We place and compact concrete for building contractors, and we build our own site equipment.
Working a poker vibrator while walking on laid reinforcement wears our people out, so we want a battery-driven tracked robot with a six-axis arm to do it.

1. We need 20 a year. Aim for €40,000 each in parts and labour, with tooling that pays back at that number.
2. It drives over laid reinforcement at 2 km/h, turns on the spot there, and clears bar ends standing 40 mm high between its tracks. Folded, it climbs a 15° ramp and stands on it with the power off.
3. Folded, it passes an 850 mm opening and fits a hoist 1.7 m long and 1.3 m high.
4. It weighs at most 220 kg with its poker, and can be lifted by crane.
5. The arm carries 8 kg at full stretch. On level ground the machine keeps a margin of 1.3 against tipping in any direction.
6. It holds the poker plumb up to 1.4 m ahead of the arm's turning axis, dips the tip 250 mm below the level it stands on, and draws it clear.
7. The poker is ours: 48 V, 500 W, 5.5 kg, 0.94 m long, with a 50 x 330 mm head and a 46 mm ferrule with three M6 threads. It travels on the robot, and its shaking must not harm the arm.
8. Our other tools use the four M6 threads and the 6 mm pin of ISO 9409-1-50-4-M6.
9. It runs from 48 V for 1.5 hours at 900 W on average.
10. It works outdoors at 0 to 40 °C, in rain and cement splashes.
11. It has a stop button on board and one by radio. After a stop the arm stays where it is, and a trapped person can be freed without main power.
12. Our fitters can change one side's running gear, or the arm's electronics, without removing the arm.
13. The arm's joints are in our red.

The designer's answer:

### What the pour asks

The poker and its mount weigh about 6.7 kg of the 8 kg allowed. Lifted level from its stowage, the poker loads the last joint with 3.6 × 9.81 × 0.93 + 1.9 × 9.81 × 0.45 = 41 N m, or 42 with the mount.

At full stretch, 8 kg gives 8 × 9.81 × 1.70 = 133 N m at the shoulder. With the arm's own weight I estimate 350 N m there and 125 N m at the elbow.

The planning mass is 172 kg with the poker. The pieces add up to nearer 197 kg, so I size drives and lifting for 197.

### A 1.7 m arm that folds under 1.3 m

The shoulder axis is 720 mm above the floor. The links are 840 and 690 mm, with 170 mm from wrist to tool face. The poker's tip hangs 1,095 mm below the last axis, so lowering the wrist to 800 mm puts it 295 mm under the tracks.

| Choice | Taken | Alternative | Why it loses |
|---|---|---|---|
| Forearm | Beside the upper arm, 148 mm aside | Both in one plane | The same castings meet at least 44° short of shut. With the upper arm at the same 12°, the wrist tops out at 1.33 m |
| Arm's seat | 10 mm steel plate across the hull | The 3 mm aluminium deck alone | At 1,000 N m: 3,333 N × 43.5 mm / 405 mm³ ≈ 358 MPa, past yield |
| Joint housings | Sand castings | Milled from solid | The turret alone needs a 34 kg block, and most of it becomes chips |
| Track gears | Worm | Planetary | On the ramp only a brake would hold it |

Folded, the tubes lie 148 − 51 − 45 = 52 mm apart. The hand reaches beyond the left track, so the machine is about 750 mm wide, not the 654 mm over its tracks.

### Torque at six joints

| Joint | Asked, N m | Rated / peak, N m | Motor × ratio |
|---|---|---|---|
| J1 base | 350 × sin 15° = 91 | 200 / 570 | 2.4 × 105 |
| J2 shoulder | 350 | 400 / 1,000 | 4 × 126 |
| J3 elbow | 125 | 140 / 340 | 1.27 × 160 |
| J4 roll | over 50, poker level across the forearm | 45 / 135 | 0.64 × 100 |
| J5 bend | 45, poker some 20° off level | 49 / 92 | 0.5 × 160 |
| J6 flange | 42 | 49 / 92 | 0.48 × 160 |

J1 and J2 have cycloidal reducers rated at 412 N m. The others have strain wave units, taken at 70 % efficiency, whose crossed roller bearings carry the next link.

J4 is short when the poker is held level across the forearm. J3 is too, at about 145 N m, when the poker points straight out beyond a level forearm. Neither is a working posture. The controller may pass through them but not dwell.

J5's motor is frameless and sits inside the 130 mm wrist ball. Its hollow shaft lets J6's leads through.

The upper tube is 102 x 4 mm. At its turned-down end the shoulder's moment gives 350,000 / 27,100 = 13 MPa.

### Turning on a mat of bars

Turning on the spot decides the track drives. With friction at 0.7, the ground resists with 0.7 × 1,928 N × 1.02 m / 4 = 344 N m. That is 680 N per track, or 65 N m at a sprocket of 95.5 mm pitch radius. Rolling resistance, taken as a tenth of the weight, adds 9 N m. Each worm gearmotor gives 70 N m, and 140 at its peak, so a turn draws on the peak. The ramp needs (499 + 186) N / 2 × 0.0955 m = 33 N m. At 75 rpm, ten teeth of 60 mm pitch make 2.7 km/h.

The price is that the tracks cannot turn the worm gears. A dead machine must be wound along by hand or lifted, not pushed. For this each worm ends in a 12 mm hexagon behind the front panel, which takes a hand crank. One turn moves its track by 600 / 40 = 15 mm. Turned so slowly, the worm is taken at a third of its torque, so the ramp asks 33 / (40 × 0.33) = 2.5 N m, or 42 N on the crank's 60 mm arm.

### How each piece is made at twenty a year

| Pieces | Material | Process and what it asks |
|---|---|---|
| Belly, sides, ribs | Mild steel S235, 3 mm | Laser-cut, welded; belly and sides bent at 4 mm inside radius |
| Arm plate | S235, 10 mm | Laser-cut, drilled, tapped |
| Deck, hatch, end panels | Aluminium 5052-H32, 3 mm | Laser-cut, flat |
| Track frame plates | S235, 3 mm | Laser-cut, held apart by tube stays |
| Sprockets; hubs | 450 HB wear steel; steel C45 | Laser-cut; turned. The worn part unbolts |
| Idlers, road wheels | Acetal | Turned |
| Pedestal, turret, five arm housings | Aluminium A356-T6 | Sand-cast with draft and filleted hollows, then machined at the seats |
| Link tubes, plugs, collar, covers, motor can | Aluminium 6061-T6 | Turned |
| Control and drive boxes | Aluminium 5052-H32 | Laser-cut, bent, welded |
| Camera mount | PA12 | Nylon powder printing |
| Poker rest | S235 rod, 16 mm | Bent |

Tracks, reducers, motors, bearings, battery, drives and safety relay are bought.

### Holding a tool that shakes

The poker hangs in a cup whose floor is squeezed between two rubber rings. A steel core with a wide washer at its end passes through both rings, so the cup cannot drop if the rubber fails. For travel, the bracket rests on the control box and the head lies in a bent-rod crook, lashed.

The tool face has the standard's threads and pin hole, but no centring recess. Tools centre on its 63 mm rim.

### Power, cables and stopping

The 48 V, 40 Ah battery holds 1,920 Wh, and the duty takes 900 × 1.5 = 1,350 Wh. It stands on the hull's floor.

J1 has no slip ring. A 0.5 m coil of cable serves its ±170°, and is too short to reach the tracks. The wrist cables keep a loop of their own under the upper arm.

A stop shuts the brakes at once, and motor torque goes off 0.5 s later, when they have closed. The shoulder brake holds 5 × 126 = 630 N m against 350. A release unit with its own battery frees one arm brake at a time, or both track brakes together. With the shoulder or elbow brake open the arm sinks, so it must first be held up, with 350 / 1.70 = 206 N at the hand when stretched. How helpers do that safely must be worked out and tried before release.

To free a person under a track, the main switch is turned off and two rubber plugs are pulled from the front panel. One helper holds the release unit's button, and another turns both cranks at once and the same way, so that the machine leaves the person in a straight line. With one track brake open at a time it would swing round on them. The cranks hang in clamps on the drive box's left wall.

Boxes and panels close on foam seals, and cables leave through glands or the arm's sealed plug. The belly has six open 6 mm drain holes, so the machine must not wade.

### Building and repair

The hull is welded and coated first, then gets its drives, side frames and tracks. Battery and electronics follow, then the deck with its boxes. The base is built on the bench and bolted down, and the arm grows outward from it. The wrist comes as a finished module and is plugged in just before it is seated.

With the track off, four bolts from outside release a whole side frame. The six servo drives are unplugged through a side cover, and slide out on their heat sink after four more screws.

### Check against the brief

1. **Cost:** not costed. Sand patterns, laser-cut sheet and bought tracks serve it. Parts, labour and tooling must still be priced at 20 a year and set against the €40,000.
2. **Driving:** speed met, 2.7 km/h. Clearance met, 46 mm under the lowest nuts. Ramp met by calculation. Turning to be tested: it asks about 74 N m, more than the rated 70, and draws on the peak. How long the gearmotors may give that must be confirmed with their maker.
3. **Folded size:** met, about 0.75 m wide, 1.45 m long and 1.1 m high.
4. **Mass:** met, about 197 kg, to be weighed. **Lifting:** missed. The four 230 kg eyes are strong enough, but the folded arm is in the way of the two slings on the left, and the shoulder motor crowds the one at the right rear. Moving the left eyes along the hull does not help, as the stowed poker lies over nearly all of its left edge. Before release it must be worked out where eyes can stand so that slings on a spreader frame hang clear of arm, poker and motor, perhaps on brackets over the left track, how the hull carries them, and where the centre of mass lies between them. Then the lift must be tested. The model does not have these lifting points.
5. **Payload:** met at the tool face. J4's bearing carries an estimated 95 of 156 N m at rest, so J2 and J3 must not both accelerate fully under full load. **Tipping:** about 1.5 sideways by estimate, to be tested. That is the worst way, as the tracks stand 314 mm out to each side of J1, but 340 mm behind it and 680 mm ahead.
6. **Dipping:** met, 1.64 m ahead at drawing-out height and 295 mm deep.
7. **Poker:** carried and stowed, met. Isolation to be tested.
8. **Other tools:** threads and pin met. Tools that need the recess do not fit. The buyer must be asked whether any do; if so, the tool flange has to get one.
9. **Running time:** met with a new, warm battery, 70 % of it used. Whether an aged one still gives 1,350 Wh at 0 °C has to be shown from its data.
10. **Weather:** to be tested. The heat in the closed hull and drive box at 40 °C must be calculated first.
11. **Stops and release:** met in layout, stopping and release to be tested. Without cranks, a person caught under a track could be freed only by lifting the machine. With both track brakes open, the two cranks wind it back 15 mm a turn, at 2.5 N m each on the ramp, and the worms still hold it there.
12. **Repair:** met. Four bolts free a side frame, and six screws in the side cover and four in the heat sink free the drives, with the arm left on.
13. **Colour:** the joints are red, but the brief names no shade, so the buyer's colour number is still needed.

design.py (build123d, millimetres) builds the pieces and their assembly, and ends with product, the parts list, where each made piece names the folder of its shop programs. Its other words: bodies: what moves as one, the first standing still; joins: how the copies of a body hold; joints: a tree, each at 0 in the pose drawn; flexible: thin and springy; couples: gears, screws, belts and cables; rolls: how it runs on the floor; cables: drawn only; order: each copy with the way it comes from, and how far; show: about six seconds of the product at work; along: threaded on before the wire is fixed; yearly: how many are made in a year; spec: the ratings, loads, sizes and flows of such a product; drives: what moves each axis; tools: tool points with their payload; tolerances: datums, sizes and fits that matter, by piece. Part 1 of 5:

FILE: design.py
"""Tracked site robot: a rubber-track carrier with a six-axis arm and a stowed poker vibrator."""
import math
from collections import defaultdict, namedtuple
from functools import cache

from build123d import *


# ---------------------------------------------------------------- axes and pose
FOOT_Z, SHOULDER_Z = 562, 720            # underside of the turret, and J2, above the floor
UPPER_ARM, FOREARM, HEAD_REACH = 840, 690, 170
UPPER_ASIDE, FORE_ASIDE, HEAD_ASIDE = 102, 148, 116   # each link lies this far left of the one before
J1_POSE, J2_POSE, J3_POSE, J4_POSE, J5_POSE = -6.5, 12, 157.5, 20, -24.5
J1_SWING, J2_SWING, J3_SWING, J4_SWING, J5_SWING, J6_SWING = 170, 100, 160, 180, 120, 360   # to each side, and the controller keeps the arm off the carrier and the stowed poker
PAYLOAD = 8                              # kg

# ---------------------------------------------------------------- carrier
GAUGE, TRACK_WIDTH, TRACK_PITCH, TRACK_LINKS = 506, 148, 60, 44
TEETH, WHEEL_R, CARCASS, LUG, HORN = 10, 92, 14, 14, 20
AXLE_Z = WHEEL_R + CARCASS + LUG
WHEELBASE = (TRACK_LINKS - TEETH) * TRACK_PITCH / 2
IDLER_Y = -340
SPROCKET_Y = IDLER_Y + WHEELBASE
PITCH_R = TEETH * TRACK_PITCH / math.tau
TRACK_PHASE = {-1: 20, 1: 0}             # first steel core ahead of the idler's top, left and right
HULL_HALF, HULL_REAR, HULL_FRONT, HULL_LOW, HULL_TOP = 170, -322, 770, 50, 342
REAR_CHAMFER, FRONT_CHAMFER = 78, 35
SHEET, BEND_R, RIM = 3, 4, 36            # hull plate, its inside bend radius, the flange under the deck
HULL_IN, FLOOR_Z, DECK_Z = HULL_HALF - SHEET, HULL_LOW + SHEET, HULL_TOP + SHEET
ARM_PLATE_THICK = 10                     # the plate that carries the arm across the hull
PEDESTAL_Z = DECK_Z + ARM_PLATE_THICK

# ---------------------------------------------------------------- standard parts
PITCH = {3: 0.5, 4: 0.7, 5: 0.8, 6: 1, 8: 1.25, 10: 1.5, 16: 2, 20: 1.5, 32: 1.5}     # M20 and M32: cable glands
CLEAR = {3: 3.4, 4: 4.5, 5: 5.5, 6: 6.6, 8: 9, 10: 11, 16: 17.5}
CAP_HEAD = {3: 5.5, 4: 7, 5: 8.5, 6: 10, 8: 13, 10: 16}       # ISO 4762
HEX_KEY = {3: 2.5, 4: 3, 5: 4, 6: 5, 8: 6, 10: 8}
SUNK_HEAD = 2.24                         # ISO 10642, times the diameter
SLIP, WIDE_SLIP, GLUE_GAP = 0.04, 0.1, 0.2   # play of a pilot, of a wide or slotted one, and of a bonded seat, on the diameter
JOURNAL = 0.01                           # k6: a shaft over its bearing's bore
LEAD_IN = 0.5                            # chamfer of a seat
EDGE_BREAK, FINGER_HOLE = 0.5, 25        # chamfer of a cut edge that a hand meets, and the width from which a plate's openings have it

# Reducers: z = 0 is the seat of the case flange, and the output looks along +z
Reducer = namedtuple("Reducer", "d flange barrel out hub pilot pilot_len case_pcd case_n case_m hub_pcd hub_n hub_m wave")
CYCLOID_42 = Reducer(159, 20, 130, 50, 116, 130, 18, 144, 12, 6, 94, 8, 10, 32)
WAVE_32 = Reducer(126, 12, 104, 36, 84, 90, 14, 116, 12, 5, 60, 8, 8, 76)
WAVE_25 = Reducer(107, 10, 86, 36, 68, 67, 10, 96, 10, 5, 50, 8, 6, 54)
WAVE_20 = Reducer(80, 8, 64, 27, 50, 56, 8, 72, 12, 3, 27, 6, 5, 44)
HOLLOW_20 = WAVE_20._replace(hub_pcd=40, hub_n=8, hub_m=4)
HUB_PROUD, HUB_SEAT = 4, 3               # the output stands out of its case, and enters the link

# Servo motors with the usual square flanges: z = 0 is the flange's face, and the shaft looks along +z
Servo = namedtuple("Servo", "side flange body cap pilot pcd m shaft shaft_len key")
SERVO_100 = Servo(100, 18, 155, 40, 95, 115, 8, 22, 45, 6)
SERVO_80 = Servo(80, 10, 130, 30, 70, 90, 6, 19, 35, 6)
SERVO_60 = Servo(60, 8, 98, 20, 50, 70, 5, 14, 30, 5)
SERVO_40 = Servo(40, 6, 94, 18, 30, 46, 4, 8, 25, 3)

Bearing = namedtuple("Bearing", "bore d width ring")
B6004, B6005, B6704 = Bearing(20, 42, 12, 27), Bearing(25, 47, 12, 32), Bearing(20, 27, 4, 22.4)

ADD, CUT = Mode.ADD, Mode.SUBTRACT
FLAT, ALONG_X, ALONG_Y = Plane.XY, Plane.YZ, Plane.ZX
HERE = Location()
X, Y, Z = Vector(1, 0, 0), Vector(0, 1, 0), Vector(0, 0, 1)


# ---------------------------------------------------------------- sketches and features
def outline(points, on=FLAT):
    """A sketch through corners (x, y); a third number rounds that corner, or chamfers it if negative."""
    points, corners = list(points), []
    for before, here, after in zip(points[-1:] + points[:-1], points, points[1:] + points[:1]):
        p, r = Vector(*here[:2]), here[2] if len(here) > 2 else 0
        u, v = ((Vector(*q[:2]) - p).normalized() for q in (before, after))
        half = math.radians(u.get_angle(v)) / 2
        if r > 0:
            corners.append([p + u * (r / math.tan(half)), p + (u + v).normalized() * (r / math.sin(half) - r), p + v * (r / math.tan(half))])
        else:
            corners.append([p - u * r, p - v * r] if r else [p])
    edges = []
    for corner, following in zip(corners, corners[1:] + corners[:1]):
        if len(corner) > 1:
            edges.append(Edge.make_three_point_arc(*corner) if len(corner) == 3 else Edge.make_line(*corner))
        if (corner[-1] - following[0]).length > 1e-6:
            edges.append(Edge.make_line(corner[-1], following[0]))
    return on * Face(Wire(edges))


def oblong(x0, x1, y0, y1, r=0):
    return [(x0, y0, r), (x1, y0, r), (x1, y1, r), (x0, y1, r)]


def mirrored(half):
    """The corners of a shape that is symmetric about x = 0, from those of its right half."""
    return half + [(-p[0], *p[1:]) for p in reversed(half) if p[0]]


def turned(points, angle):
    c, s = math.cos(math.radians(angle)), math.sin(math.radians(angle))
    return [(p[0] * c - p[1] * s, p[0] * s + p[1] * c, *p[2:]) for p in points]


def circle_of(pcd, count, start=0):
    return [turned([(pcd / 2, 0)], start + k * 360 / count)[0] for k in range(count)]


def grid(xs, ys):
    return [(x, y) for x in xs for y in ys]


def spin(profile, on=FLAT, mode=ADD):
    """Revolves a profile of (r, z) about the plane's normal."""
    revolve(outline(profile, Plane(on.origin, on.x_dir, -on.y_dir)), Axis(on.origin, on.z_dir), mode=mode)


def pad(points, z0, z1, on=FLAT, mode=ADD):
    extrude(outline(points, on.offset(z0)), z1 - z0, dir=on.z_dir, mode=mode)


def rods(d, z0, z1, on=FLAT, mode=ADD, at=((0, 0),)):
    discs = [on.offset(z0) * Pos(x, y) * Face(Wire.make_circle(d / 2)) for x, y in at]
    extrude(discs, z1 - z0, dir=on.z_dir, mode=mode)


def bore(d, mouth, floor, on=FLAT):
    """A machined seat with its lead-in."""
    way = math.copysign(LEAD_IN, floor - mouth)
    spin([(0, mouth), (d / 2 + LEAD_IN, mouth), (d / 2, mouth + way), (d / 2, floor), (0, floor)], on, CUT)


def oval(on, x0, x1, half, full):
    """A casting's section: x0 to x1 along the parting, half to each side of it, with draft; full 2 is an ellipse, 5 nearly square."""
    mid, wide, lean, edges = (x0 + x1) / 2, (x1 - x0) / 2, 0.035, []
    for side in (1, -1):
        points = []
        for k in range(17):
            c, s = math.cos(k * math.pi / 16), math.sin(k * math.pi / 16)
            r = (abs(c) ** full + abs(s) ** full) ** (-1 / full)
            points.append(Vector(mid + side * (wide - lean * half * r * s) * r * c, side * half * r * s))
        edges.append(Edge.make_spline(points, [Vector(-side * lean, side), Vector(-side * lean, -side)]))
    return on * Face(Wire(edges))


def flow(rows, on, mode=ADD):
    """Lofts through rows of (station, x0, x1, half, full)."""
    loft([oval(on.offset(row[0]), *row[1:]) for row in rows], mode=mode)


def blend(part, radius):
    """Fillets every hollow edge of a casting."""
    sides = defaultdict(list)
    for face in part.faces():
        for edge in face.edges():
            sides[edge].append(face.normal_at(edge @ 0.5))
    sharp = {edge: n[0] - n[-1] for edge, n in sides.items() if edge.length > 1 and n[0].get_angle(n[-1]) > 12}
    fillet([edge for edge, across in sharp.items() if part.is_inside(edge @ 0.5 + across.normalized() * 0.3)], radius)


def rim_of(part, on):
    """The outline of the largest flat face that lies in a plane."""
    return max((face for face in part.faces().filter_by(on) if abs(on.to_local_coords(face.center()).Z) < 1e-3), key=lambda face: face.area).outer_wire()


def open_rims(face):
    """The outline of a plate's face, and those of its openings that a finger enters."""
    return [face.outer_wire()] + [wire for wire in face.inner_wires() if min(tuple(wire.bounding_box().size)[:2]) > FINGER_HOLE]


def edges_broken(blank):
    """A cut plate with its open rims chamfered on both faces."""
    with BuildPart() as p:
        add(blank)
        chamfer([edge for face in p.faces().filter_by(FLAT) for wire in open_rims(face) for edge in wire.edges()], EDGE_BREAK)
    return p.part


def strip(points, thickness, radius):
    """The section of bent sheet, from the corners of one face; the metal lies to the left."""
    near, far = [], []
    for k, p in enumerate(points):
        ways = [(Vector(*b) - Vector(*a)).normalized() for a, b in zip(points, points[1:])][max(k - 1, 0):k + 1]
        left = [Z.cross(w) for w in ways]
        shift = (left[0] + left[-1]) * (thickness / (1 + left[0].dot(left[-1])))
        radii = (0, 0) if len(ways) == 1 else (radius + thickness, radius) if ways[0].cross(ways[1]).Z > 0 else (radius, radius + thickness)
        near.append((*p, radii[0]))
        far.append((p[0] + shift.X, p[1] + shift.Y, radii[1]))
    return near + far[::-1]


# A set of like holes. kind: "tap" (blind), "nut" (tapped through), "drill" and "ream" (through), "pin" (blind, reamed), "spot" (flat floor)
Holes = namedtuple("Holes", "seats kind d depth head", defaults=[None])


def seats(on, z, points, way=1):
    """The mouths of holes at height z of a plane, each looking out of the metal."""
    return [Plane(on.from_local_coords((x, y, z)), on.x_dir, on.z_dir * way) for x, y in points]


def round_about(on, z, r, count, start=0):
    """The mouths of radial holes."""
    return [Plane(on.from_local_coords((x, y, z)), on.z_dir, on.x_dir * x + on.y_dir * y) for x, y in circle_of(2 * r, count, start)]


def clearance(mouths, m, depth, head=None):
    """Holes for M-size screws; head: the depth of a counterbore, or "sunk"."""
    return Holes(mouths, "drill", CLEAR[m], depth, head and ((SUNK_HEAD * m + 0.4, "sunk") if head == "sunk" else (CAP_HEAD[m] + 1, head)))


def zero_mark(on, z, r, angle):
    """A drilled dot. Those of two links meet with the upper arm upright and the forearm level, and tell the motor's turn when the encoders are set"""
    return Holes(round_about(on, z, r + 0.5, 1, angle), "drill", 3, 1.5)


def drill_depth(holes):
    """How deep the drill's full diameter goes."""
    return holes.depth + (3 * PITCH[holes.d] if holes.kind == "tap" else 1 if holes.kind == "pin" else 0)


def drill(*sets):
    for holes in sets:
        r, deep = holes.d / 2, drill_depth(holes)
        side = [(r, 0), (r, -holes.depth)]
        if holes.kind in ("tap", "pin"):
            core = r - (PITCH[holes.d] / 2 if holes.kind == "tap" else 0.1)
            side += [(core, -holes.depth), (core, -deep)]
            deep += core * math.tan(math.radians(20))
        if holes.head:
            rim, sink = holes.head[0] / 2, holes.head[1]
            side[:1] = [(rim, 0), (r, r - rim)] if sink == "sunk" else [(rim, 0), (rim, -sink), (r, -sink)]
        tool = Solid.revolve(outline([(0, 0), *side, (0, -deep)], Plane.XZ), 360, Axis.Z)
        add([tool.moved(seat.location) for seat in holes.seats], mode=CUT)


def case_ring(gear):
    return circle_of(gear.case_pcd, gear.case_n, 180 / gear.case_n)


def hub_ring(gear):
    return circle_of(gear.hub_pcd, gear.hub_n, 180 / gear.hub_n)


def motor_ring(servo):
    return circle_of(servo.pcd, 4, 45)


# ---------------------------------------------------------------- pedestal and J1 (z from the arm plate)
PEDESTAL_TOP, PEDESTAL_FLANGE_D, PEDESTAL_FLANGE, PEDESTAL_PCD = FOOT_Z - PEDESTAL_Z - 3, 270, 13, 246
PEDESTAL_R0, PEDESTAL_R1, BASE_PLATE = 96, 90, 22     # outside at the foot and the top; the plate under the reducer
J1_GEAR = Plane((0, 0, FOOT_Z - PEDESTAL_Z), X, -Z)   # the case turns with the turret, the carrier stands still
J1_SEAT = FOOT_Z - PEDESTAL_Z - CYCLOID_42.out
J1_MOTOR = FLAT.offset(J1_SEAT - BASE_PLATE)
DOWEL_ANGLE = 60
PEDESTAL_BOLTS, PEDESTAL_DOWELS = circle_of(PEDESTAL_PCD, 6, 30), circle_of(PEDESTAL_PCD, 2, DOWEL_ANGLE)
PEDESTAL_PAD_D, PEDESTAL_LAND = 140, 112              # machined: a pad on both sides of the plate, and the bolts' land
DOWEL_SLOT = turned(oblong(PEDESTAL_PCD / 2 - 5, PEDESTAL_PCD / 2 + 5, -4.02, 4.02, 4.02), DOWEL_ANGLE + 180)     # the second dowel only clocks
J1_SEAL, J1_SEAL_DEPTH = (30, SERVO_80.pilot, 10), 8  # round the reducer's input, under its grease


def pedestal_radius(z):
    return PEDESTAL_R0 + (PEDESTAL_R1 - PEDESTAL_R0) * (z - PEDESTAL_FLANGE - 2) / (PEDESTAL_TOP - PEDESTAL_FLANGE - 2)


def pedestal_front(z):
    return Plane((0, pedestal_radius(z), z), X, (0, 1, (PEDESTAL_R0 - PEDESTAL_R1) / (PEDESTAL_TOP - PEDESTAL_FLANGE - 2)))


PEDESTAL_CLIP, J1_INLET_Z = pedestal_front(100), J1_SEAT - 5.5      # the loom's clip, and where grease goes in above the seal
J1_INLET = round_about(FLAT, J1_INLET_Z, pedestal_radius(J1_INLET_Z) + 0.2, 1, 90)
WEEP_D, WEEP_DEPTH, WEEP_Z = 6, 17, J1_SEAT + 2       # two holes drain the trough round the reducer, from under its floor
PEDESTAL_HOLES = (
    clearance(seats(FLAT, 0, PEDESTAL_BOLTS, -1), 10, PEDESTAL_FLANGE),
    Holes(seats(FLAT, 0, PEDESTAL_DOWELS[:1], -1), "ream", 8.02, PEDESTAL_FLANGE),
    clearance(seats(J1_GEAR, CYCLOID_42.out + BASE_PLATE, hub_ring(CYCLOID_42)), 10, BASE_PLATE, 10.5),
    Holes(seats(J1_MOTOR, 0, motor_ring(SERVO_80), -1), "tap", SERVO_80.m, 14),
    Holes(J1_INLET, "drill", 5, PEDESTAL_R1 + 3 - SERVO_80.pilot / 2),
    Holes(J1_INLET, "tap", 6, 9),
    Holes([PEDESTAL_CLIP], "nut", 6, 9),
    Holes(round_about(FLAT, WEEP_Z, pedestal_radius(WEEP_Z) + 0.2, 2), "drill", WEEP_D, WEEP_DEPTH),
    zero_mark(FLAT, PEDESTAL_TOP - 6, PEDESTAL_R1, 90))


def pedestal_profile(stock=0):
    low, high = J1_SEAT - BASE_PLATE, J1_SEAT + HUB_SEAT
    rim, pad_r, hole = PEDESTAL_FLANGE_D / 2 + stock, PEDESTAL_PAD_D / 2, SERVO_80.pilot / 2 - 1.5 * stock
    edge = 0 if stock else -EDGE_BREAK
    return [(89, -stock), (rim + stock / 4, -stock, edge), (rim, PEDESTAL_FLANGE + stock, edge), (PEDESTAL_LAND, PEDESTAL_FLANGE + stock, 0), (PEDESTAL_LAND, PEDESTAL_FLANGE + 2, edge), (PEDESTAL_R0, PEDESTAL_FLANGE + 2, 5),
            (PEDESTAL_R1 - stock / 30, PEDESTAL_TOP + stock, edge), (83, PEDESTAL_TOP + stock),
            (81.5, high - 3, 4), (pad_r + 3, high - 3), (pad_r - stock, high + stock), (hole - stock / 2, high + stock), (hole, low - stock), (pad_r - stock, low - stock), (pad_r + 3, low + 3), (83, low + 3, 5)]


@cache
def make_pedestal():
    with BuildPart() as p:
        spin(pedestal_profile())
        bore(CYCLOID_42.hub, J1_SEAT + HUB_SEAT, J1_SEAT)
        bore(SERVO_80.pilot, J1_SEAT, J1_SEAT - BASE_PLATE)
        pad(DOWEL_SLOT, 0, PEDESTAL_FLANGE, mode=CUT)
        drill(*PEDESTAL_HOLES)
    return p.part


# ---------------------------------------------------------------- turret and J2 (origin on J1, under the foot)
J2_HEIGHT, FOOT_R, FOOT_HEIGHT, TURRET_R = SHOULDER_Z - FOOT_Z, 113, 28, 88
TURRET_LEFT, TURRET_RIGHT, CYCLOID_SEAT = -32, 40, CYCLOID_42.pilot + WIDE_SLIP
TURRET_AXIS = Plane((0, 0, J2_HEIGHT), Y, X)
TURRET_GEAR = Plane((0, 0, 0), X, -Z)
J2_GEAR = Plane((TURRET_LEFT + CYCLOID_42.flange, 0, J2_HEIGHT), Y, -X)
J2_MOTOR = Plane((TURRET_RIGHT, 0, J2_HEIGHT), Y, -X)
TURRET_WEB = [(14, -100, 100, 109, 2.1), (27, -68, 68, 106, 2.6), (40, -45, 47, 102, 3.2), (58, -31, 35, 97, 4), (85, -29, 31, 92, 4.5), (120, -28, 31, 88, 4.5), (150, -27, 30, 85, 4.5)]
TURRET_WEB_ROOM = [(14, -40, 40, 46, 3), (30, -36, 37, 84, 3.3), (46, -29, 30, 91, 3.8), (66, -23, 25, 88, 4), (90, -21, 23, 83, 4), (110, -20, 23, 80, 4)]
NIPPLE_ANGLE, NIPPLE_R, TURRET_FACE = 60, 93, TURRET_RIGHT - 5     # the nipple's pad, and the barrel's face round the motor's seat
J2_NIPPLE = round_about(TURRET_AXIS, 4, NIPPLE_R, 1, NIPPLE_ANGLE)
MOTOR_SEAT = mirrored([(0, -54), (52, -52, 12), (52, 52, 12), (0, 54)])
J1_OUTLET, J2_OUTLET = seats(ALONG_Y, 92.5, [(85, 0)]), seats(TURRET_AXIS, TURRET_FACE, [(0, -64)])     # old grease and air come out here
TURRET_CLIP = Plane((0, 91, 118), X, Y)     # on a boss
TURRET_HOLES = (
    Holes(seats(TURRET_GEAR, 0, case_ring(CYCLOID_42)), "tap", 6, 13),
    Holes(seats(J2_GEAR, 0, case_ring(CYCLOID_42)), "tap", 6, 13),
    Holes(seats(J2_MOTOR, 0, motor_ring(SERVO_100), -1), "nut", 8, 13),
    Holes(J2_OUTLET, "nut", 6, 9),
    Holes(J1_OUTLET, "nut", 6, 10),
    Holes(J2_NIPPLE, "nut", 8, NIPPLE_R + 1 - CYCLOID_42.pilot / 2),
    Holes([TURRET_CLIP], "tap", 6, 12),
    zero_mark(FLAT, 6, FOOT_R, 90))


def nipple_pad():
    with BuildPart() as p:
        pad([(-20, 0), (26, 0), (23, 68), (-17, 68)], J2_HEIGHT + 40, J2_HEIGHT + TURRET_R)
        split(bisect_by=Plane((0, 0, J2_HEIGHT + TURRET_R - 0.3), X, (0, 0.03, 1)), keep=Keep.BOTTOM)
        split(bisect_by=J2_NIPPLE[0], keep=Keep.BOTTOM)
    return p.part


@cache
def turret_skin():
    with BuildPart() as p:
        spin([(0, 0), (FOOT_R, 0), (FOOT_R, 21, 12), (64, FOOT_HEIGHT), (0, FOOT_HEIGHT + 3)])
        spin([(0, TURRET_LEFT), (TURRET_R - 2, TURRET_LEFT), (TURRET_R, TURRET_LEFT + 12, 30), (TURRET_R, TURRET_FACE, 8), (0, TURRET_FACE)], TURRET_AXIS)
        flow(TURRET_WEB, FLAT)
        blend(p.part, 8)
        pad(MOTOR_SEAT, TURRET_FACE - 2, TURRET_RIGHT, TURRET_AXIS)
        add(nipple_pad())
        spin([(0, -12), (14, -12), (11, 0, 2), (0, 0)], TURRET_CLIP)
    return p.part


@cache
def turret_rooms():
    """The grease room of J1 in the foot, and that of J2 in the barrel."""
    with BuildPart() as p:
        flow(TURRET_WEB_ROOM, FLAT)
        rods(2 * TURRET_R - 6, -60, 60, TURRET_AXIS, CUT)
        spin([(0, 0), (62.5, 0), (62.5, 16.5), (0, 17.5)])
        spin([(0, TURRET_LEFT), (77, TURRET_LEFT), (77, -15, 2), (62.5, -14), (62.5, 9), (79, 10, 4), (79, 26.5, 4), (45, 27.5), (45, TURRET_RIGHT), (0, TURRET_RIGHT)], TURRET_AXIS)
    return p.part


@cache
def make_turret():
    with BuildPart() as p:
        add(turret_skin())
        add(turret_rooms(), mode=CUT)
        chamfer([edge for face in (FLAT, J2_MOTOR) for edge in rim_of(p.part, face).edges()], EDGE_BREAK)
        bore(CYCLOID_SEAT, 0, CYCLOID_42.pilot_len + 1)
        rods(CYCLOID_42.d + 1, 0, CYCLOID_42.flange, J2_GEAR, CUT)
        bore(CYCLOID_42.pilot, 0, -24, J2_GEAR)     # H7: it centres the reducer on its motor
        bore(SERVO_100.pilot, 0, 16, J2_MOTOR)
        drill(*TURRET_HOLES)
    return p.part


RING_WIDTH, RING_GRIP = 25, 10           # the red ring over the reducer's flange
TURRET_RING = [(65.25, 0, -0.5), (79.5, 0), (79.5, 0.5), (84, 0.5, -0.5), (82, RING_WIDTH, 3), (65.25, RING_WIDTH, -0.5)]
TURRET_RING_HOLES = (clearance(seats(FLAT, RING_WIDTH, case_ring(CYCLOID_42)), 6, RING_WIDTH, RING_WIDTH - RING_GRIP), zero_mark(FLAT, RING_WIDTH - 6, 82.5, 0))


def make_turned(profile, holes=()):
    with BuildPart() as p:
        spin(profile)
        drill(*holes)
    return p.part


def cover_profile(d, spigot, high):
    """A crowned lid with a spigot; z = 0 is its seat."""
    hollow = max(1, high - 3)
    return [(0, hollow), (spigot / 2 - 3, hollow), (spigot / 2 - 3, -2), (spigot / 2 - 0.1, -2, -0.5), (spigot / 2 - 0.1, 0), (d / 2, 0), (d / 2, high, 1.5), (spigot / 2 - 2, high), (spigot / 4, high + 1.5, spigot), (0, high + 1.5)]


# ---------------------------------------------------------------- shoulder housing (origin on J2 and the tube's axis; y along the tube)
SHOULDER_R, SHOULDER_LEFT, SHOULDER_FLOOR = 84, -31, 12
SHOULDER_GEAR = Plane((J2_GEAR.origin.X + UPPER_ASIDE, 0, 0), Y, -X)
SHOULDER_SEAT = SHOULDER_GEAR.origin.X - CYCLOID_42.out
SHOULDER_RIGHT = SHOULDER_SEAT + HUB_SEAT
NECK_D, NECK_END, NECK_BORE, SPIGOT, SPIGOT_SCREWS = 120, 126, 104, 24, 10
SHOULDER_OPENING, SHOULDER_COVER_D, SHOULDER_COVER_RING = 114, 134, circle_of(124, 6)
SHOULDER_LID = Plane((SHOULDER_LEFT, 0, 0), Y, -X)
SHOULDER_CROWN = 14                      # the wall under the riser is padded inside to this, and feeds the cover's rim
SHOULDER_WEB = [(-106, -58.5, 55, 58.5, 2), (-95, -53, 47, 58.5, 2.2), (-84, -41, 40, 59, 2.6), (-70, -28, 38, 62, 3.2), (-52, -24, 37, 67, 3.6), (-30, -22, 35, 74, 4)]
SHOULDER_WEB_ROOM = [(-102, -45, 42, 46, 2.05), (-88, -36, 34, 50, 2.5), (-72, -21, 29, 53, 3), (-52, -17, 25, 57, 3.4), (-30, -15, 23, 62, 3.6)]
COLLAR_SCREWS = round_about(ALONG_Y, NECK_END - SPIGOT / 2, NECK_D / 2, SPIGOT_SCREWS, 18)
SHOULDER_HOLES = (
    clearance(seats(SHOULDER_GEAR, CYCLOID_42.out, hub_ring(CYCLOID_42), -1), 10, SHOULDER_FLOOR + 3),
    Holes(seats(SHOULDER_GEAR, CYCLOID_42.out + SHOULDER_FLOOR + 3, hub_ring(CYCLOID_42)), "spot", 18, 3),
    Holes(seats(SHOULDER_LID, 0, SHOULDER_COVER_RING), "nut", 4, 9),
    clearance(COLLAR_SCREWS, 5, 9, "sunk"),
    zero_mark(ALONG_X, SHOULDER_RIGHT - 11, SHOULDER_R - 0.7, -90))
SHOULDER_COVER = cover_profile(SHOULDER_COVER_D, SHOULDER_OPENING, 4)
SHOULDER_COVER_HOLES = (clearance(seats(FLAT, 4, SHOULDER_COVER_RING), 4, 4, "sunk"),)


@cache
def shoulder_skin():
    with BuildPart() as p:
        spin([(0, SHOULDER_LEFT), (68, SHOULDER_LEFT), (SHOULDER_R - 1, SHOULDER_LEFT + 3, 14), (SHOULDER_R, 8, 200), (SHOULDER_R - 1, SHOULDER_RIGHT - 1, 7), (72, SHOULDER_RIGHT), (0, SHOULDER_RIGHT)], ALONG_X)
        flow(SHOULDER_WEB, Plane.XZ)
        spin([(0, 86), (30, 87), (NECK_D / 2, 93, 14), (NECK_D / 2, NECK_END), (0, NECK_END)], ALONG_Y)
        blend(p.part, 4)
    return p.part


@cache
def shoulder_rooms():
    floor = SHOULDER_SEAT - SHOULDER_FLOOR - 2.4
    with BuildPart() as p:
        spin([(0, SHOULDER_LEFT), (54.5, SHOULDER_LEFT), (54.5, SHOULDER_LEFT + 8), (76, SHOULDER_LEFT + 9, 9), (77, floor + 6, 6), (63, floor + 5), (59, floor), (0, floor + 0.9)], ALONG_X)
        split(bisect_by=FLAT.offset(SHOULDER_R - SHOULDER_CROWN), keep=Keep.BOTTOM)
        flow(SHOULDER_WEB_ROOM, Plane.XZ)
        spin([(0, 96), (42, 97), (49.5, 104), (49.5, NECK_END), (0, NECK_END)], ALONG_Y)
    return p.part


@cache
def make_shoulder_housing():
    with BuildPart() as p:
        add(shoulder_skin())
        add(shoulder_rooms(), mode=CUT)
        bore(CYCLOID_42.hub, SHOULDER_RIGHT, SHOULDER_SEAT, ALONG_X)
        bore(SHOULDER_OPENING, 0, -10, SHOULDER_LID)
        bore(NECK_BORE, NECK_END, NECK_END - SPIGOT - 1, ALONG_Y)
        drill(*SHOULDER_HOLES)
    return p.part


# ---------------------------------------------------------------- tubes and their bonded ends (z along the tube)
UPPER_D, UPPER_WALL, FORE_D, FORE_WALL, LAP = 102, 4, 90, 3, 40     # walls and laps
SKIM, ROLL_LAP = 0.5, 70                 # the tubes' ends are turned to size, by so much on the diameter; the forearm's dry lap on J4
UPPER_SEAT, UPPER_BORE, FORE_BORE = UPPER_D - SKIM, UPPER_D - 2 * UPPER_WALL + SKIM, FORE_D - 2 * FORE_WALL + SKIM
COLLAR_LEN, COLLAR_STOP = 60, 6
SOCKET_D, SOCKET_END, ELBOW_COLLAR = 118, 150, 2      # the elbow's socket, its mouth from J3, and the plug's rim ahead of it
ROOT_FRONT, FORE_START = 150, 156        # mouth of the forearm root, and start of the tube, from J3
BALL_NECK_D, BALL_NECK_END, BALL_NECK_BORE, WRIST_COLLAR = 94, 88, 80, 5
UPPER_START = NECK_END + COLLAR_STOP
UPPER_LEN = UPPER_ARM - SOCKET_END - ELBOW_COLLAR - UPPER_START
FORE_LEN = FOREARM - BALL_NECK_END - WRIST_COLLAR - FORE_START
WRIST_CABLE_YS, GROMMET_HOLE = (490, 520), 16     # where the cables of J5 and J6 enter the forearm
PIN_D, PIN_LEN, PIN_AT = 6, 10, 18       # two pins clock each bonded lap and back it up, so far from the tube's end
ROLL_SCREWS, ROLL_SCREW_AT = 8, 12


def pin_holes(z, d, wall):
    return Holes(round_about(FLAT, z, d / 2, 2, 90), "ream", PIN_D, wall + 0.5)


UPPER_TUBE = [(UPPER_D / 2 - UPPER_WALL, 0), (UPPER_SEAT / 2, 0, -LEAD_IN), (UPPER_SEAT / 2, COLLAR_LEN - COLLAR_STOP + 1), (UPPER_D / 2, COLLAR_LEN - COLLAR_STOP + 3), (UPPER_D / 2, UPPER_LEN),
              (UPPER_BORE / 2, UPPER_LEN, -LEAD_IN), (UPPER_BORE / 2, UPPER_LEN - LAP - 1), (UPPER_D / 2 - UPPER_WALL, UPPER_LEN - LAP - 3)]
UPPER_TUBE_HOLES = (pin_holes(PIN_AT, UPPER_SEAT, UPPER_WALL), pin_holes(UPPER_LEN - PIN_AT, UPPER_D, UPPER_WALL))
FORE_TUBE = [(FORE_BORE / 2, 0, -LEAD_IN), (FORE_D / 2, 0), (FORE_D / 2, FORE_LEN), (FORE_BORE / 2, FORE_LEN, -LEAD_IN), (FORE_BORE / 2, FORE_LEN - LAP - 1), (FORE_D / 2 - FORE_WALL, FORE_LEN - LAP - 3),
             (FORE_D / 2 - FORE_WALL, ROLL_LAP + 3), (FORE_BORE / 2, ROLL_LAP + 1)]
FORE_TUBE_HOLES = (
    Holes([round_about(FLAT, y - FORE_START, FORE_D / 2, 1, 270)[0] for y in WRIST_CABLE_YS], "drill", GROMMET_HOLE, FORE_WALL + 1),
    clearance(round_about(FLAT, ROLL_SCREW_AT, FORE_D / 2, ROLL_SCREWS, 180 / ROLL_SCREWS), 4, FORE_WALL, "sunk"),
    pin_holes(FORE_LEN - PIN_AT, FORE_D, FORE_WALL),
    zero_mark(FLAT, 5, FORE_D / 2, 0))
COLLAR_BAND, COLLAR_GROOVE, COLLAR_GROOVES = 113, 2, ((111, 29), (108, 43))     # the grooves' width, and each one's floor and place
SHOULDER_COLLAR = [(42, -SPIGOT, -0.5), ((NECK_BORE - WIDE_SLIP) / 2, -SPIGOT, -1), ((NECK_BORE - WIDE_SLIP) / 2, 0), (58, 0, -0.5), (58, 14, -1), (COLLAR_BAND / 2, 14), (COLLAR_BAND / 2, 34, -1), (55, 34), (55, 48, -1),
                   (53.5, 48), (53.5, COLLAR_LEN, -1), ((UPPER_SEAT + GLUE_GAP) / 2, COLLAR_LEN, -0.5), ((UPPER_SEAT + GLUE_GAP) / 2, COLLAR_STOP), (42, COLLAR_STOP)]


def plug_profile(tube, seat, spigot, collar, inner):
    """A tube's end: z = 0 seats on the casting's mouth or lies in it, the spigot goes down, the bonded lap up."""
    lap, r = (seat - GLUE_GAP) / 2, (spigot - (WIDE_SLIP if spigot > 100 else SLIP)) / 2
    flange = [(r, 0), (tube / 2, 0)] if spigot < tube else []
    return [(inner / 2, -SPIGOT, -0.5), (r, -SPIGOT, -1), *flange, (tube / 2 if flange else r, collar), (lap, collar), (lap, collar + LAP, -1), (lap - 3, collar + LAP), (lap - 3, collar + 6), (inner / 2, collar)]


def spigot_holes(d, count, start):
    return Holes(round_about(FLAT, -SPIGOT / 2, (d - SLIP) / 2, count, start), "nut", 5, 10.5)


SHOULDER_COLLAR_HOLES = (spigot_holes(NECK_BORE, SPIGOT_SCREWS, 18), pin_holes(COLLAR_STOP + PIN_AT, COLLAR_BAND, 6))
ELBOW_PLUG = plug_profile(UPPER_D, UPPER_BORE, UPPER_D, ELBOW_COLLAR, 84)
ELBOW_PLUG_HOLES = (spigot_holes(UPPER_D, 8, 22.5), pin_holes(ELBOW_COLLAR + PIN_AT, UPPER_BORE - GLUE_GAP, 3))
WRIST_BORE = 62
WRIST_PLUG = plug_profile(FORE_D, FORE_BORE, BALL_NECK_BORE, WRIST_COLLAR, WRIST_BORE)
WRIST_PLUG_HOLES = (spigot_holes(BALL_NECK_BORE, 6, 0), pin_holes(WRIST_COLLAR + PIN_AT, FORE_BORE - GLUE_GAP, 3))


@cache
def make_shoulder_collar():
    with BuildPart() as p:
        spin(SHOULDER_COLLAR)
        for d, z in COLLAR_GROOVES:
            spin(oblong(d / 2, COLLAR_BAND, z, z + COLLAR_GROOVE), mode=CUT)
        drill(*SHOULDER_COLLAR_HOLES)
    return p.part


def make_tube(d, wall, length):
    return make_turned(oblong(d / 2 - wall, d / 2, 0, length))


# ---------------------------------------------------------------- elbow housing and J3 (origin on J3 and the upper tube's axis)
ELBOW_R, ELBOW_LEFT, ELBOW_RIGHT = 68, -34, 30
J3_GEAR = Plane((-12, 0, 0), Y, -X)
J3_MOTOR = Plane((ELBOW_RIGHT, 0, 0), Y, -X)
ELBOW_MOUTH = Plane((0, -SOCKET_END, 0), Z, Y)
ELBOW_WEB = [(25, -29, 22, 57, 3.6), (50, -31, 25, 53, 3.2), (72, -35, 32, 51, 2.7), (94, -47, 46, 53, 2.3), (120, -57, 57, 57, 2)]
ELBOW_WEB_ROOM = [(45, -24, 18, 46, 3.2), (72, -28, 25, 45, 2.7), (94, -40, 39, 46, 2.3), (121, -46, 46, 46.5, 2.05)]
ELBOW_SCREWS = round_about(ELBOW_MOUTH, SPIGOT / 2, SOCKET_D / 2, 8, 22.5)
ELBOW_HOLES = (
    Holes(seats(J3_GEAR, 0, case_ring(WAVE_32)), "tap", 5, 11),
    Holes(seats(J3_MOTOR, 0, motor_ring(SERVO_60), -1), "nut", 5, 11),
    clearance(ELBOW_SCREWS, 5, 9, "sunk"),
    zero_mark(ALONG_X, ELBOW_LEFT + 6, ELBOW_R - 0.5, 0))


@cache
def elbow_skin():
    with BuildPart() as p:
        spin([(0, ELBOW_LEFT), (ELBOW_R - 1, ELBOW_LEFT), (ELBOW_R, ELBOW_LEFT + 12, 60), (ELBOW_R, ELBOW_RIGHT - 2, 12), (48, ELBOW_RIGHT), (0, ELBOW_RIGHT)], ALONG_X)
        flow(ELBOW_WEB, Plane.XZ)
        spin([(0, 0), (SOCKET_D / 2, 0), (SOCKET_D / 2, 36, 16), (40, 52), (0, 54)], ELBOW_MOUTH)
        blend(p.part, 8)
    return p.part


@cache
def elbow_rooms():
    with BuildPart() as p:
        flow(ELBOW_WEB_ROOM, Plane.XZ)
        rods(2 * ELBOW_R + 2, -60, 60, ALONG_X, CUT)
        spin([(0, 0), (48.5, 0), (48.5, 28), (44, 33), (0, 34)], ELBOW_MOUTH)
        spin([(0, ELBOW_LEFT), (61, ELBOW_LEFT), (61, -15, 2), (42.5, -14), (42.5, 7), (60, 8, 4), (60, 19, 4), (22.5, 20), (22.5, ELBOW_RIGHT), (0, ELBOW_RIGHT)], ALONG_X)
    return p.part


@cache
def make_elbow_housing():
    with BuildPart() as p:
        add(elbow_skin())
        add(elbow_rooms(), mode=CUT)
        rods(WAVE_32.d + 0.5, ELBOW_LEFT, J3_GEAR.origin.X, ALONG_X, CUT)
        bore(WAVE_32.pilot, 0, -21, J3_GEAR)
        bore(SERVO_60.pilot, 0, 12, J3_MOTOR)
        bore(UPPER_D, 0, SPIGOT, ELBOW_MOUTH)
        drill(*ELBOW_HOLES)
    return p.part


# ---------------------------------------------------------------- forearm root and J4 (origin on J3 and the forearm's axis)
ROOT_R, ROOT_NOSE_R, ROOT_REAR, ROOT_LEFT, ROOT_FLOOR = 68, 61, -66, -71, 10
ROOT_GEAR = Plane((J3_GEAR.origin.X + FORE_ASIDE, 0, 0), Y, -X)
ROOT_SEAT = ROOT_GEAR.origin.X - WAVE_32.out
ROOT_RIGHT = ROOT_SEAT + HUB_SEAT
J4_GEAR, J4_PLATE = ALONG_Y.offset(104), 24
J4_MOTOR = J4_GEAR.offset(-J4_PLATE)
SEAL_D, SEAL_WIDTH = 110, 12                           # lip seal 90 x 110 x 12
ROOT_OPENING, ROOT_COVER_D, ROOT_COVER_RING = 77, 96, circle_of(87, 4, 45)
ROOT_LID = Plane((ROOT_LEFT, 0, 0), Y, -X)
ROOT_CABLE = Plane((0, 10, -ROOT_R - 4), X, -Z)        # boss for the roll motor's cable
ENTRY_HOLE, ENTRY_D, ENTRY_HIGH, ENTRY_RING = 20, 34, 10, circle_of(27, 2)     # the motor's plug passes the hole, and a flat lid seals on its cable's jacket
ROOT_HOLES = (
    clearance(seats(ROOT_GEAR, WAVE_32.out, hub_ring(WAVE_32), -1), 8, ROOT_FLOOR + 3),
    Holes(seats(ROOT_GEAR, WAVE_32.out + ROOT_FLOOR + 3, hub_ring(WAVE_32)), "spot", 15, 3),
    Holes(seats(ROOT_LID, 0, ROOT_COVER_RING), "tap", 3, 7),
    Holes(seats(J4_MOTOR, 0, case_ring(WAVE_25)), "tap", 5, 12.5),
    Holes([ROOT_CABLE], "drill", ENTRY_HOLE, 11),
    Holes(seats(ROOT_CABLE, 0, ENTRY_RING), "tap", 3, 7),
    zero_mark(ALONG_X, ROOT_RIGHT - 5, 47, 90),
    zero_mark(ALONG_Y, ROOT_FRONT - 5, ROOT_NOSE_R, 0))
ROOT_COVER = cover_profile(ROOT_COVER_D, ROOT_OPENING, 3.5)
ROOT_COVER_HOLES = (clearance(seats(FLAT, 3.5, ROOT_COVER_RING), 3, 3.5, "sunk"),)


@cache
def root_skin():
    with BuildPart() as p:
        spin([(0, ROOT_REAR), (ROOT_R, ROOT_REAR + 3, 45), (ROOT_R, 45, 200), (ROOT_NOSE_R, 105, 200), (ROOT_NOSE_R, ROOT_FRONT), (0, ROOT_FRONT)], ALONG_Y)
        spin([(0, 20), (54, 20), (47, 75, 60), (47, ROOT_RIGHT), (0, ROOT_RIGHT)], ALONG_X)
        spin([(0, -40), (52, -40), (ROOT_COVER_D / 2 + 0.5, 0), (0, 0)], ROOT_LID)
        spin([(0, -14), (21, -14), (18, 0, 2), (0, 0)], ROOT_CABLE)
        blend(p.part, 4)
    return p.part


@cache
def root_rooms():
    floor, seat = ROOT_SEAT - ROOT_FLOOR - 2.2, J4_MOTOR.origin.Y
    with BuildPart() as p:
        spin([(0, ROOT_REAR + 5), (ROOT_R - 5, ROOT_REAR + 8, 40), (ROOT_R - 5, 44, 60), (61.5, 60, 4), (42, 63, 3), (42, seat + 2), (52.5, seat + 3, 2), (52.5, ROOT_FRONT), (0, ROOT_FRONT)], ALONG_Y)
        spin([(0, 20), (47, 20), (40.5, 75, 30), (40.5, floor, 2), (0, floor + 0.7)], ALONG_X)
        rods(ROOT_OPENING - 5, -40, 0, ROOT_LID)
    return p.part


@cache
def make_forearm_root():
    with BuildPart() as p:
        add(root_skin())
        add(root_rooms(), mode=CUT)
        bore(WAVE_32.hub, ROOT_RIGHT, ROOT_SEAT, ALONG_X)
        bore(ROOT_OPENING, 0, -30, ROOT_LID)
        bore(SEAL_D, ROOT_FRONT, J4_MOTOR.origin.Y, ALONG_Y)
        drill(*ROOT_HOLES)
    return p.part


def motor_plate(d, thick, gear, servo):
    """Between a reducer and its motor, in the reducer's coordinates: profile and holes."""
    recess = gear.pilot_len + 0.5
    profile = [(servo.pilot / 2, -thick, -LEAD_IN), (d / 2, -thick, -LEAD_IN), (d / 2, 0, -LEAD_IN), (gear.pilot / 2, 0, -LEAD_IN), (gear.pilot / 2, -recess), (servo.pilot / 2, -recess)]
    return profile, (clearance(seats(FLAT, -thick, case_ring(gear), -1), gear.case_m, thick), Holes(seats(FLAT, -thick, motor_ring(servo), -1), "tap", servo.m, thick - recess - 4))


ROLL_PLATE, ROLL_PLATE_HOLES = motor_plate(SEAL_D - 0.1, J4_PLATE, WAVE_25, SERVO_60)
ROLL_FLOOR, ROLL_HEAD = 10, FORE_START - J4_GEAR.origin.Y - WAVE_25.out
ROLL_LAP_R, ROLL_BOSS = (FORE_BORE - SLIP) / 2, ROLL_HEAD + 2 * ROLL_SCREW_AT
# It is screwed to J4 in the open. The tube's long, close lap takes the bending, and the radial screws only the torque
ROLL_PLUG = [(0, 0), (WAVE_25.hub / 2, 0), (WAVE_25.hub / 2, -HUB_SEAT, -LEAD_IN), (FORE_D / 2, -HUB_SEAT, -1), (FORE_D / 2, ROLL_HEAD), (ROLL_LAP_R, ROLL_HEAD), (ROLL_LAP_R, ROLL_HEAD + ROLL_LAP, -1),
             (ROLL_LAP_R - 3, ROLL_HEAD + ROLL_LAP), (ROLL_LAP_R - 3, ROLL_BOSS), (ROLL_LAP_R - 8, ROLL_BOSS - 5), (ROLL_LAP_R - 8, ROLL_FLOOR, 2), (0, ROLL_FLOOR)]
ROLL_PLUG_HOLES = (clearance(seats(FLAT, 0, hub_ring(WAVE_25), -1), 6, ROLL_FLOOR), Holes(round_about(FLAT, ROLL_HEAD + ROLL_SCREW_AT, ROLL_LAP_R, ROLL_SCREWS, 180 / ROLL_SCREWS), "nut", 4, 8.5))

# ---------------------------------------------------------------- wrist ball and J5 (origin where J4 and J5 meet)
BALL_R, BALL_WALL, BALL_LEFT, BALL_LIP_R = 65, 5, -56, 46
LID_SLANT, LID_AT, BALL_OPENING, BALL_COVER_RING = 28, 45, 70, circle_of(81, 3, 95)
BALL_LID = Plane((0, 0, 0), Z, Vector(*turned([(1, 0)], LID_SLANT)[0])).offset(LID_AT)
LID_R = math.sqrt(BALL_R ** 2 - LID_AT ** 2)
J5_GEAR = Plane((-34, 0, 0), Y, -X)
CAN_FLANGE, CAN_D, CAN_END, CAP_END, STATOR_D, CAN_RING = 14, 62, -44, -52, 50, circle_of(56, 4, 45)   # the frameless motor's can
BALL_MOUTH = Plane((0, -BALL_NECK_END, 0), Z, Y)
BALL_SCREWS = round_about(BALL_MOUTH, SPIGOT / 2, BALL_NECK_D / 2, 6)
BALL_HOLES = (
    Holes(seats(J5_GEAR, -CAN_FLANGE, case_ring(HOLLOW_20)), "nut", 3, 11),
    Holes(seats(BALL_LID, 0, BALL_COVER_RING), "tap", 3, 6.5),
    clearance(BALL_SCREWS, 5, 8, "sunk"),
    zero_mark(ALONG_X, BALL_LEFT + 4, BALL_LIP_R + 2, 90),
    Holes(seats(J5_GEAR, -CAN_FLANGE, [(-CAN_D / 2 - 2, 0)]), "spot", 10, 12))     # the stator's lead passes here as the motor goes in


def on_sphere(radius, z0, z1):
    """The corner which, rounded, is the arc of a sphere about the origin from height z0 to z1."""
    a, b = math.asin(z0 / radius), math.asin(z1 / radius)
    reach = radius / math.cos((b - a) / 2)
    return reach * math.cos((a + b) / 2), reach * math.sin((a + b) / 2), radius


BALL_COVER_SEAT = 2.5
BALL_COVER = [(r, z - LID_AT, *rest) for r, z, *rest in [
    (0, 59), (17, 59, 20), (31, 50, 6), (31, LID_AT - 4), (BALL_OPENING / 2 - 0.1, LID_AT - 4, -0.5), (BALL_OPENING / 2 - 0.1, LID_AT), (LID_R - 1, LID_AT),
    (math.sqrt(BALL_R ** 2 - (LID_AT + 1) ** 2), LID_AT + 1), on_sphere(BALL_R, LID_AT + 1, BALL_R), (0, BALL_R)]]
BALL_COVER_HOLES = (clearance(seats(FLAT, 9, BALL_COVER_RING), 3, 9, 9 - BALL_COVER_SEAT),)


@cache
def ball_skin():
    with BuildPart() as p:
        Sphere(BALL_R, rotation=(0, 90, 0))
        spin([(0, BALL_LEFT), (BALL_LIP_R, BALL_LEFT), (58.8, -27), (0, -27)], ALONG_X)
        spin([(0, 0), (BALL_NECK_D / 2, 0), (BALL_NECK_D / 2, 26, 60), (51, 52), (0, 52)], BALL_MOUTH)
        rods(2 * BALL_R, -BALL_R - 1, BALL_LEFT, ALONG_X, CUT)
        rods(2 * BALL_R, 0, BALL_R, BALL_LID, CUT)
        blend(p.part, 8)
    return p.part


@cache
def ball_rooms():
    seat = J5_GEAR.origin.X + CAN_FLANGE
    with BuildPart() as p:
        Sphere(BALL_R - BALL_WALL, rotation=(0, 90, 0))
        rods(2 * BALL_R, -11, BALL_R, BALL_LID, CUT)
        spin([(0, 0), (37.5, 0), (37.5, 50), (0, 50)], BALL_MOUTH)
        pad(oblong(-BALL_R, seat + 10, -BALL_NECK_END + SPIGOT + 4, BALL_R), -BALL_R, BALL_R, mode=CUT)
        spin([(0, BALL_LEFT), (37, BALL_LEFT), (37, seat - 2.5, 2), (29, seat - 2), (29, 0), (0, 0)], ALONG_X)
        rods(BALL_OPENING - 5, -20, 0, BALL_LID)
    return p.part


@cache
def make_wrist_ball():
    with BuildPart() as p:
        add(ball_skin())
        add(ball_rooms(), mode=CUT)
        bore(HOLLOW_20.d + 0.5, BALL_LEFT, J5_GEAR.origin.X + CAN_FLANGE, ALONG_X)
        bore(CAN_D, -CAN_FLANGE, -CAN_FLANGE - 12, J5_GEAR)
        bore(BALL_OPENING, 0, -13, BALL_LID)
        bore(BALL_NECK_BORE, 0, SPIGOT + 1, BALL_MOUTH)
        drill(*BALL_HOLES)
    return p.part


# The bend motor, in the reducer's coordinates
FRONT_BEARING, STATOR_AT, STATOR_LEN, ROTOR_D, ROTOR_BORE, SHAFT_BORE = -18, -20, 20, 30, 22, 16
BRAKE_END, ENCODER_END, BRAKE_FLANGE, ENCODER_RING = -64, -68, 2.5, circle_of(35, 2)
STACK_LEN, END_TURNS_D, LIP_R = 15, 46, 12.3       # the stator's iron, its windings behind that, and the lips behind the bearings
SLEEVE_D, SLEEVE_WALL, SLEEVE_LEN, GUIDE_END = 14, 0.5, 112, -74     # the plugs of the J6 motor pass through it, one after the other
ROTOR_SEAT = (B6704.d + 0.02) / 2        # G7: the front bearing is bonded in and locates the rotor, and the rear one floats
ROTOR_CORNER = 0.2                       # the largest corner radius that a 6704 seats against
# Two lip seals keep the reducer's grease from brake and encoder: one in the can, on the shaft, and one in the wave generator, on the sleeve
BEND_SEAL, SLEEVE_SEAL = (B6704.bore, 26, 4), (SLEEVE_D, B6704.bore, 3)
CAN_RECESS, SHAFT_NOSE, GENERATOR_NOSE = -HOLLOW_20.pilot_len - 0.5, 8, 12
BEND_SEAL_AT, SLEEVE_SEAL_AT = CAN_RECESS - BEND_SEAL[2], GENERATOR_NOSE - SLEEVE_SEAL[2]

MOTOR_CAN = [(LIP_R, BEND_SEAL_AT), (BEND_SEAL[1] / 2, BEND_SEAL_AT), (BEND_SEAL[1] / 2, CAN_RECESS, -0.3), (HOLLOW_20.pilot / 2, CAN_RECESS),
             (HOLLOW_20.pilot / 2, 0, -LEAD_IN), (HOLLOW_20.d / 2, 0, -0.3), (HOLLOW_20.d / 2, -CAN_FLANGE, -0.3), ((CAN_D - WIDE_SLIP) / 2, -CAN_FLANGE),
             ((CAN_D - WIDE_SLIP) / 2, CAN_END, -LEAD_IN), ((STATOR_D + SLIP) / 2, CAN_END, -0.3), ((STATOR_D + SLIP) / 2, STATOR_AT), (23, STATOR_AT), (23, FRONT_BEARING),
             (ROTOR_SEAT, FRONT_BEARING, -0.3), (ROTOR_SEAT, FRONT_BEARING + B6704.width), (LIP_R, FRONT_BEARING + B6704.width)]
MOTOR_CAN_HOLES = (clearance(seats(FLAT, 0, case_ring(HOLLOW_20)), 3, CAN_FLANGE), Holes(seats(FLAT, CAN_END, CAN_RING, -1), "tap", 3, 7))
LEAD_SLOT, LEAD_SLOT_DEPTH = oblong(-CAN_D / 2 - 4, 4 - STATOR_D / 2, -3, 3, 3), 9     # open to the rear, so that the stator goes in with its lead
MOTOR_CAP = [(LIP_R, CAP_END), (CAN_D / 2 - 0.25, CAP_END, -0.3), (CAN_D / 2 - 0.25, CAN_END), (STATOR_D / 2, CAN_END), (STATOR_D / 2, CAN_END + 2, -LEAD_IN),
             (ROTOR_SEAT, CAN_END + 2, -0.3), (ROTOR_SEAT, CAN_END - B6704.width - 0.2), (LIP_R, CAN_END - B6704.width - 0.2)]
MOTOR_CAP_HOLES = (clearance(seats(FLAT, CAP_END, CAN_RING, -1), 3, CAN_END - CAP_END),)
ROTOR_JOURNAL = (B6704.bore + JOURNAL) / 2
BONDED_R = (B6704.bore - SLIP) / 2       # the ends, for retaining compound
BEND_SHAFT = [(SHAFT_BORE / 2, ENCODER_END - 1, -0.3), (BONDED_R, ENCODER_END - 1, -LEAD_IN), (BONDED_R, CAP_END), (ROTOR_JOURNAL, CAP_END + 2), (ROTOR_JOURNAL, CAN_END), (ROTOR_BORE / 2 - 0.02, CAN_END, -0.3), (ROTOR_BORE / 2 - 0.02, FRONT_BEARING, -0.3),
              (ROTOR_JOURNAL, FRONT_BEARING), (ROTOR_JOURNAL, CAN_RECESS + 0.5), (BONDED_R, CAN_RECESS + 2.5), (BONDED_R, SHAFT_NOSE, -LEAD_IN), (SHAFT_BORE / 2, SHAFT_NOSE, -0.3)]
# It carries the sleeve's free end, 1 mm clear of the shaft
SLEEVE_GUIDE = [(13, ENCODER_END), (21.5, ENCODER_END, -0.3), (21.5, GUIDE_END, -0.5), (SLEEVE_D / 2 + 0.15, GUIDE_END, -0.3), (SLEEVE_D / 2 + 0.15, ENCODER_END - 2, -1), (13, ENCODER_END - 2)]
SLEEVE_GUIDE_HOLES = (clearance(seats(FLAT, GUIDE_END, ENCODER_RING, -1), 3, ENCODER_END - GUIDE_END),)
STATOR = [(ROTOR_D / 2 + 0.5, STATOR_AT), (STATOR_D / 2, STATOR_AT), (STATOR_D / 2, STATOR_AT - STACK_LEN), (END_TURNS_D / 2, STATOR_AT - STACK_LEN), (END_TURNS_D / 2, STATOR_AT - STATOR_LEN, 1.5), (ROTOR_D / 2 + 0.5, STATOR_AT - STATOR_LEN)]


@cache
def make_motor_can():
    with BuildPart() as p:
        spin(MOTOR_CAN)
        pad(LEAD_SLOT, CAN_END, CAN_END + LEAD_SLOT_DEPTH, mode=CUT)
        drill(*MOTOR_CAN_HOLES)
    return p.part


# ---------------------------------------------------------------- end housing and J6 (origin on J5 and J6; y along J6)
HEAD_FRONT, HEAD_LEFT, HEAD_FLOOR, HEAD_BOSS_D, J6_PLATE = 127, -42, 9, 82, 20
HEAD_GEAR = Plane((J5_GEAR.origin.X + HEAD_ASIDE, 0, 0), Y, -X)
HEAD_SEAT = HEAD_GEAR.origin.X - HOLLOW_20.out
HEAD_RIGHT = HEAD_SEAT + HUB_SEAT
NOSE_SPIGOT = 15                         # the reducer is wider than the nose, and lies so far behind the front face
J6_GEAR = ALONG_Y.offset(HEAD_FRONT - NOSE_SPIGOT - WAVE_20.flange)
J6_MOTOR = J6_GEAR.offset(-J6_PLATE)
HEAD_OPENING, HEAD_COVER_D, HEAD_COVER_RING, HEAD_COVER_HIGH = 56, 88, circle_of(66, 4, 45), 10
HEAD_LID, HEAD_BOSS, HEAD_FACE = Plane((HEAD_LEFT, 0, 0), Y, -X), ALONG_X.offset(HEAD_RIGHT), ALONG_Y.offset(HEAD_FRONT)
# y, half width at the parting and at the edges, half height, edge radius
HEAD_ROWS = [(-58, 28, 26, 36, 10), (-54, 34, 32, 44, 11), (-44, 38, 36, 49, 11), (30, 40.5, 37, 50, 11), (80, 44.5, 37, 48, 10), (112, 44.5, 37, 48, 9), (116, 44.5, 38, 51, 8), (HEAD_FRONT, 44.5, 38, 51, 8)]
HEAD_ROOM_ROWS = [(-52, 27, 25, 36, 7), (-42, 33, 31, 44, 7), (30, 35.5, 32, 45, 7), (64, 38, 32, 43, 6), (70, 33, 28, 37, 6)]
HEAD_BLEND = [(33, -45, 92, 45, 2.2), (41, -43, 66, 43, 2.1), (48, -40.5, 47, 40.5, 2), (55, -39, 39, 39, 2)]     # from the block's side into the boss
HEAD_HOLES = (
    clearance(seats(HEAD_GEAR, HOLLOW_20.out, hub_ring(HOLLOW_20), -1), 4, HEAD_FLOOR + 3),
    Holes(seats(HEAD_GEAR, HOLLOW_20.out, [(0, 0)], -1), "ream", SLEEVE_D + 0.1, HEAD_FLOOR + 3),
    Holes(seats(HEAD_GEAR, HOLLOW_20.out + HEAD_FLOOR + 3, hub_ring(HOLLOW_20)), "spot", 8, 3),
    Holes(seats(HEAD_LID, 0, HEAD_COVER_RING), "nut", 3, 11),
    Holes(seats(J6_MOTOR, 0, case_ring(WAVE_20)), "tap", 3, 9),
    Holes(seats(FLAT, 48.5, [(-10, 85)]), "tap", 4, 5),
    zero_mark(ALONG_X, HEAD_RIGHT - 5, HEAD_BOSS_D / 2, 90),
    Holes(seats(ALONG_Y, HEAD_FRONT, grid((-43, 43), (-32, 32))), "tap", 4, 6))     # spare threads, for a tool's cable
HEAD_COVER = cover_profile(HEAD_COVER_D, HEAD_OPENING, HEAD_COVER_HIGH)
HEAD_COVER_HOLES = (clearance(seats(FLAT, HEAD_COVER_HIGH, HEAD_COVER_RING), 3, HEAD_COVER_HIGH, "sunk"),)


def block(rows):
    loft([outline([(mid, 0, 120), (edge, high, r), (-edge, high, r), (-mid, 0, 120), (-edge, -high, r), (edge, -high, r)], Plane.XZ.offset(-y)) for y, mid, edge, high, r in rows], ruled=True)


@cache
def head_skin():
    with BuildPart() as p:
        block(HEAD_ROWS)
        pad([(-60, -60), (-56, -60), (-57.8, 0), (-56, 60), (-60, 60)], -50, 50, ALONG_X, CUT)
        spin([(0, 30), (47, 30), (47, 37), (HEAD_BOSS_D / 2, 43, 6), (HEAD_BOSS_D / 2, HEAD_RIGHT), (0, HEAD_RIGHT)], ALONG_X)
        flow(HEAD_BLEND, ALONG_X)
        spin([(0, -12), (HEAD_COVER_D / 2 + 3, -12), (HEAD_COVER_D / 2 + 0.5, 0), (0, 0)], HEAD_LID)
    return p.part


@cache
def head_rooms():
    floor = HEAD_SEAT - HEAD_FLOOR - 2.2
    with BuildPart() as p:
        block(HEAD_ROOM_ROWS)
        spin([(0, 63), (30.5, 63), (30.5, HEAD_FRONT), (0, HEAD_FRONT)], ALONG_Y)
        spin([(0, 25), (36, 25), (34, floor, 4), (0, floor + 0.6)], ALONG_X)
        rods(HEAD_OPENING - 5, -20, 0, HEAD_LID)
    return p.part
